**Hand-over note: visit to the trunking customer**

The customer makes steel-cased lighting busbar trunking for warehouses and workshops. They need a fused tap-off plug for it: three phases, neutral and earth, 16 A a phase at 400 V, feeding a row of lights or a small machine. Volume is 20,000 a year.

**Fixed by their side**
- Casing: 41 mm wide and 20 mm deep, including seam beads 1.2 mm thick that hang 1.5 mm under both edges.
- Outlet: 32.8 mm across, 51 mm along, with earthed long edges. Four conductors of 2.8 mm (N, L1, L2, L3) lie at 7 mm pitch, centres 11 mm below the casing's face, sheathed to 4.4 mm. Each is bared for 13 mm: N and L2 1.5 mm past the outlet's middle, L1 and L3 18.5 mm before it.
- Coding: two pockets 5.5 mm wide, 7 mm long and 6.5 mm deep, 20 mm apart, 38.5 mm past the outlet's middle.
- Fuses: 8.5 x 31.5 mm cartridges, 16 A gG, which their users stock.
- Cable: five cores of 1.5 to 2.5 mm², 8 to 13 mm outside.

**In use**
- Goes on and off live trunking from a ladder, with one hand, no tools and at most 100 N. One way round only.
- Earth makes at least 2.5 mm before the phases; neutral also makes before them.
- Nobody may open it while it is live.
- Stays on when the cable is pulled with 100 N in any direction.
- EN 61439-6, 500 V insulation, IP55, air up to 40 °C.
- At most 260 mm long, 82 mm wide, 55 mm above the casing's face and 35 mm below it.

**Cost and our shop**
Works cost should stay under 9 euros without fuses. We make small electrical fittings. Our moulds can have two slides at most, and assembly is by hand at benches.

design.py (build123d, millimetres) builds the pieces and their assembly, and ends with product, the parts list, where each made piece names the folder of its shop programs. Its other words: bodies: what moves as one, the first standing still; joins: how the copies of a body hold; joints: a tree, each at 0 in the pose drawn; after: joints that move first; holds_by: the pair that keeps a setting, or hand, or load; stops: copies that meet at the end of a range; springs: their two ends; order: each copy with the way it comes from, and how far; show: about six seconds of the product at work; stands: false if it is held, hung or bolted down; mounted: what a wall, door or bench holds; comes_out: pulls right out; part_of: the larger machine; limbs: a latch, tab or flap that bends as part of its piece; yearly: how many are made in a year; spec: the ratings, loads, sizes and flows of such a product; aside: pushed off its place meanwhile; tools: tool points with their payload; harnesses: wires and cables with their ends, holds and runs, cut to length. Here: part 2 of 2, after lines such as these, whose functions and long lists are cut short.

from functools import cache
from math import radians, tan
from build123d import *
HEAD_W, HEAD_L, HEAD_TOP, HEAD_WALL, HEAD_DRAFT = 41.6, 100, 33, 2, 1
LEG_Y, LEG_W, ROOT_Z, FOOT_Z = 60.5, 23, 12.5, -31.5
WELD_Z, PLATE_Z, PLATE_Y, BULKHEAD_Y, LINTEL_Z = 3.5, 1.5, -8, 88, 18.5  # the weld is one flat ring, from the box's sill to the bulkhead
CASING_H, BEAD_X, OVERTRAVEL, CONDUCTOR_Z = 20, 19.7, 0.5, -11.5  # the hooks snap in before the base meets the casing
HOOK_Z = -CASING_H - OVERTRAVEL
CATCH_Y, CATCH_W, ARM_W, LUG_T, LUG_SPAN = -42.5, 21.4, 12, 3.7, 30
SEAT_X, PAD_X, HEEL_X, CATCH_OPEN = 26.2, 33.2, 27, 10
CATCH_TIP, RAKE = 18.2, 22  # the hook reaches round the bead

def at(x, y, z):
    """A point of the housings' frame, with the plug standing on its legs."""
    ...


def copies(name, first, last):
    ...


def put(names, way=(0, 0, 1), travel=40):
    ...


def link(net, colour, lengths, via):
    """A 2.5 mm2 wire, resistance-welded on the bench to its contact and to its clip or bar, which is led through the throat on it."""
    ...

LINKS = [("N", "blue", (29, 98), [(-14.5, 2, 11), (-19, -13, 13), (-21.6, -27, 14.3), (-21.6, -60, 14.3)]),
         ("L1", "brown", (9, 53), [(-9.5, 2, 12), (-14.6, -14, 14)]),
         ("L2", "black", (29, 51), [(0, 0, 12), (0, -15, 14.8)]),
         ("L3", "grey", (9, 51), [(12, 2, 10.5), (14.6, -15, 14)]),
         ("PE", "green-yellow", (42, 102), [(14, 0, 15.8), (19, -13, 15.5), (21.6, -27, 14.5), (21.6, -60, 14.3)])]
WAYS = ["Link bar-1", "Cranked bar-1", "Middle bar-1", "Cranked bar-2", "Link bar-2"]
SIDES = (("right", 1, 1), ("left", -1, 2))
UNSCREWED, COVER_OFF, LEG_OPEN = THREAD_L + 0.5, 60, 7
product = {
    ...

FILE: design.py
    "limbs": [{"name": f"{side} leg", "of": "Base-1", "box": [[min(s * 17, s * 29), LEG_Y - LEG_W, FOOT_Z - 1], [max(s * 17, s * 29), LEG_Y + LEG_W, WELD_Z - 0.1]],
               "at": at(s * (HEAD_W / 2 + 2.5), LEG_Y, WELD_Z), "axis": [0, -s, 0], "range": [0, LEG_OPEN]} for side, s, _ in SIDES],
    "order": [
        put(["Base-1"]),
        put(["Grommet-1"], (0, -1, 0), 15),
        {"group": "contact block", "steps": [put(["Contact carrier-1"]), put(copies("Busbar contact", 1, 4)), put(["Earth spring-1"]), put(["Tapping screw-11"]),
                                             put(["Contact retainer-1"]), put(copies("Tapping screw", 12, 13))]},
        {"put": ["@contact block"], "path": [[0, 0, -17], [0, HEAD_L + 20, 0]]},
        put(["End bar-1"], travel=45),
        put(["Fuse carrier-1"]),
        put(copies("Tapping screw", 7, 8)),
        put(copies("Fuse clip", 1, 3)),
        *[step for n, bar in enumerate(WAYS, 1) for step in (
            {"group": f"way {n}", "steps": [put([bar]), *([put([f"Fuse clip-{n + 2}"])] if 1 < n < 5 else []), put([f"Terminal-{n}"], (0, -1, 0), 15), put([f"Terminal screw-{n}"])]},
            put([f"@way {n}"]))],
        put(copies("Tapping screw", 1, 6)),
        put(["Terminal shield-1"]),
        put(copies("Tapping screw", 9, 10)),
        *[step for side, s, n in SIDES for step in (
            {"group": f"{side} rocker", "steps": [put([f"Side catch-{n}"]), put([f"Catch spring-{n}"], (-s, 0, 0), 15)]},
            put([f"@{side} rocker"], (s, 0, 0), 25), put([f"Catch pin-{n}"], (0, 1, 0), 35))],
        put(["Label-2"]),
        put(["Outlet gasket-1"], (0, 0, -1)),
        put(["Cable clamp-1"]),
        put(copies("Clamp screw", 1, 2)),
        put(["Cover gasket-1"]),
        put(copies("Cover screw", 1, 4), (0, 0, -1)),
        put(copies("O-ring", 1, 4)),
        put(copies("Fuse", 1, 3)),
        {"group": "lid", "steps": [put(["Cover-1"]), put(["Window-1"]), put(copies("Insert", 1, 4), (0, 0, -1)), put(["Label-1"])]},
        {**put(["@lid"]), "aside": {screw: [0, 0, -UNSCREWED] for screw in copies("Cover screw", 1, 4)}},
    ],
    "harnesses": [link(*wire) for wire in LINKS],
    "show": [
        {"move": {"right catch": CATCH_OPEN, "left catch": CATCH_OPEN, "right leg": LEG_OPEN, "left leg": LEG_OPEN}, "seconds": 0.8},
        {"move": {"right catch": 0, "left catch": 0, "right leg": 0, "left leg": 0}, "seconds": 0.5},
        {"move": {f"screw {n}": 720 * UNSCREWED for n in (1, 2, 3, 4)}, "seconds": 0.7},
        {"move": {"cover": COVER_OFF}, "seconds": 1.2},
        {"move": {"cover": 0}, "seconds": 1},
        {"move": {f"screw {n}": 0 for n in (1, 2, 3, 4)}, "seconds": 0.5},
    ],
    "stands": False,
    "mounted": ["Base-1"],
    "part_of": "lighting busbar trunking",
    "spec": {
        "volts": 400, "amps": 16, "hz": 50, "ka": 20, "watts_lost": 10, "ip": 55,
        "mates": [["Fuse clip-2", "holder 8.5x31.5"], ["Fuse-2", "fuse 8.5x31.5"], ["Base-1", "trunking casing 41x20"], ["Contact carrier-1", "trunking outlet 4 x 7"]],
        # One hand pinches both catches and pulls; the legs open by their ramps. The trunking may be live, with the plug's load switched off
        "swap": {"pull": [0, 0, 1], "grip": "Cover-1", "release": ["right catch", "left catch"], "live": True, "tools": False},
        # A pull of 100 N off the trunking, at the cable's end, puts 80 N on each catch
        "loads": [{"on": "Cable clamp-1", "newtons": 100, "way": [0, -1, 0]},
                  *[{"on": f"Side catch-{n}", "newtons": 80, "way": [-s * tan(radians(RAKE)), 0, -1], "at": at(s * BEAD_X, CATCH_Y, HOOK_Z)} for _, s, n in SIDES]],
    },
}
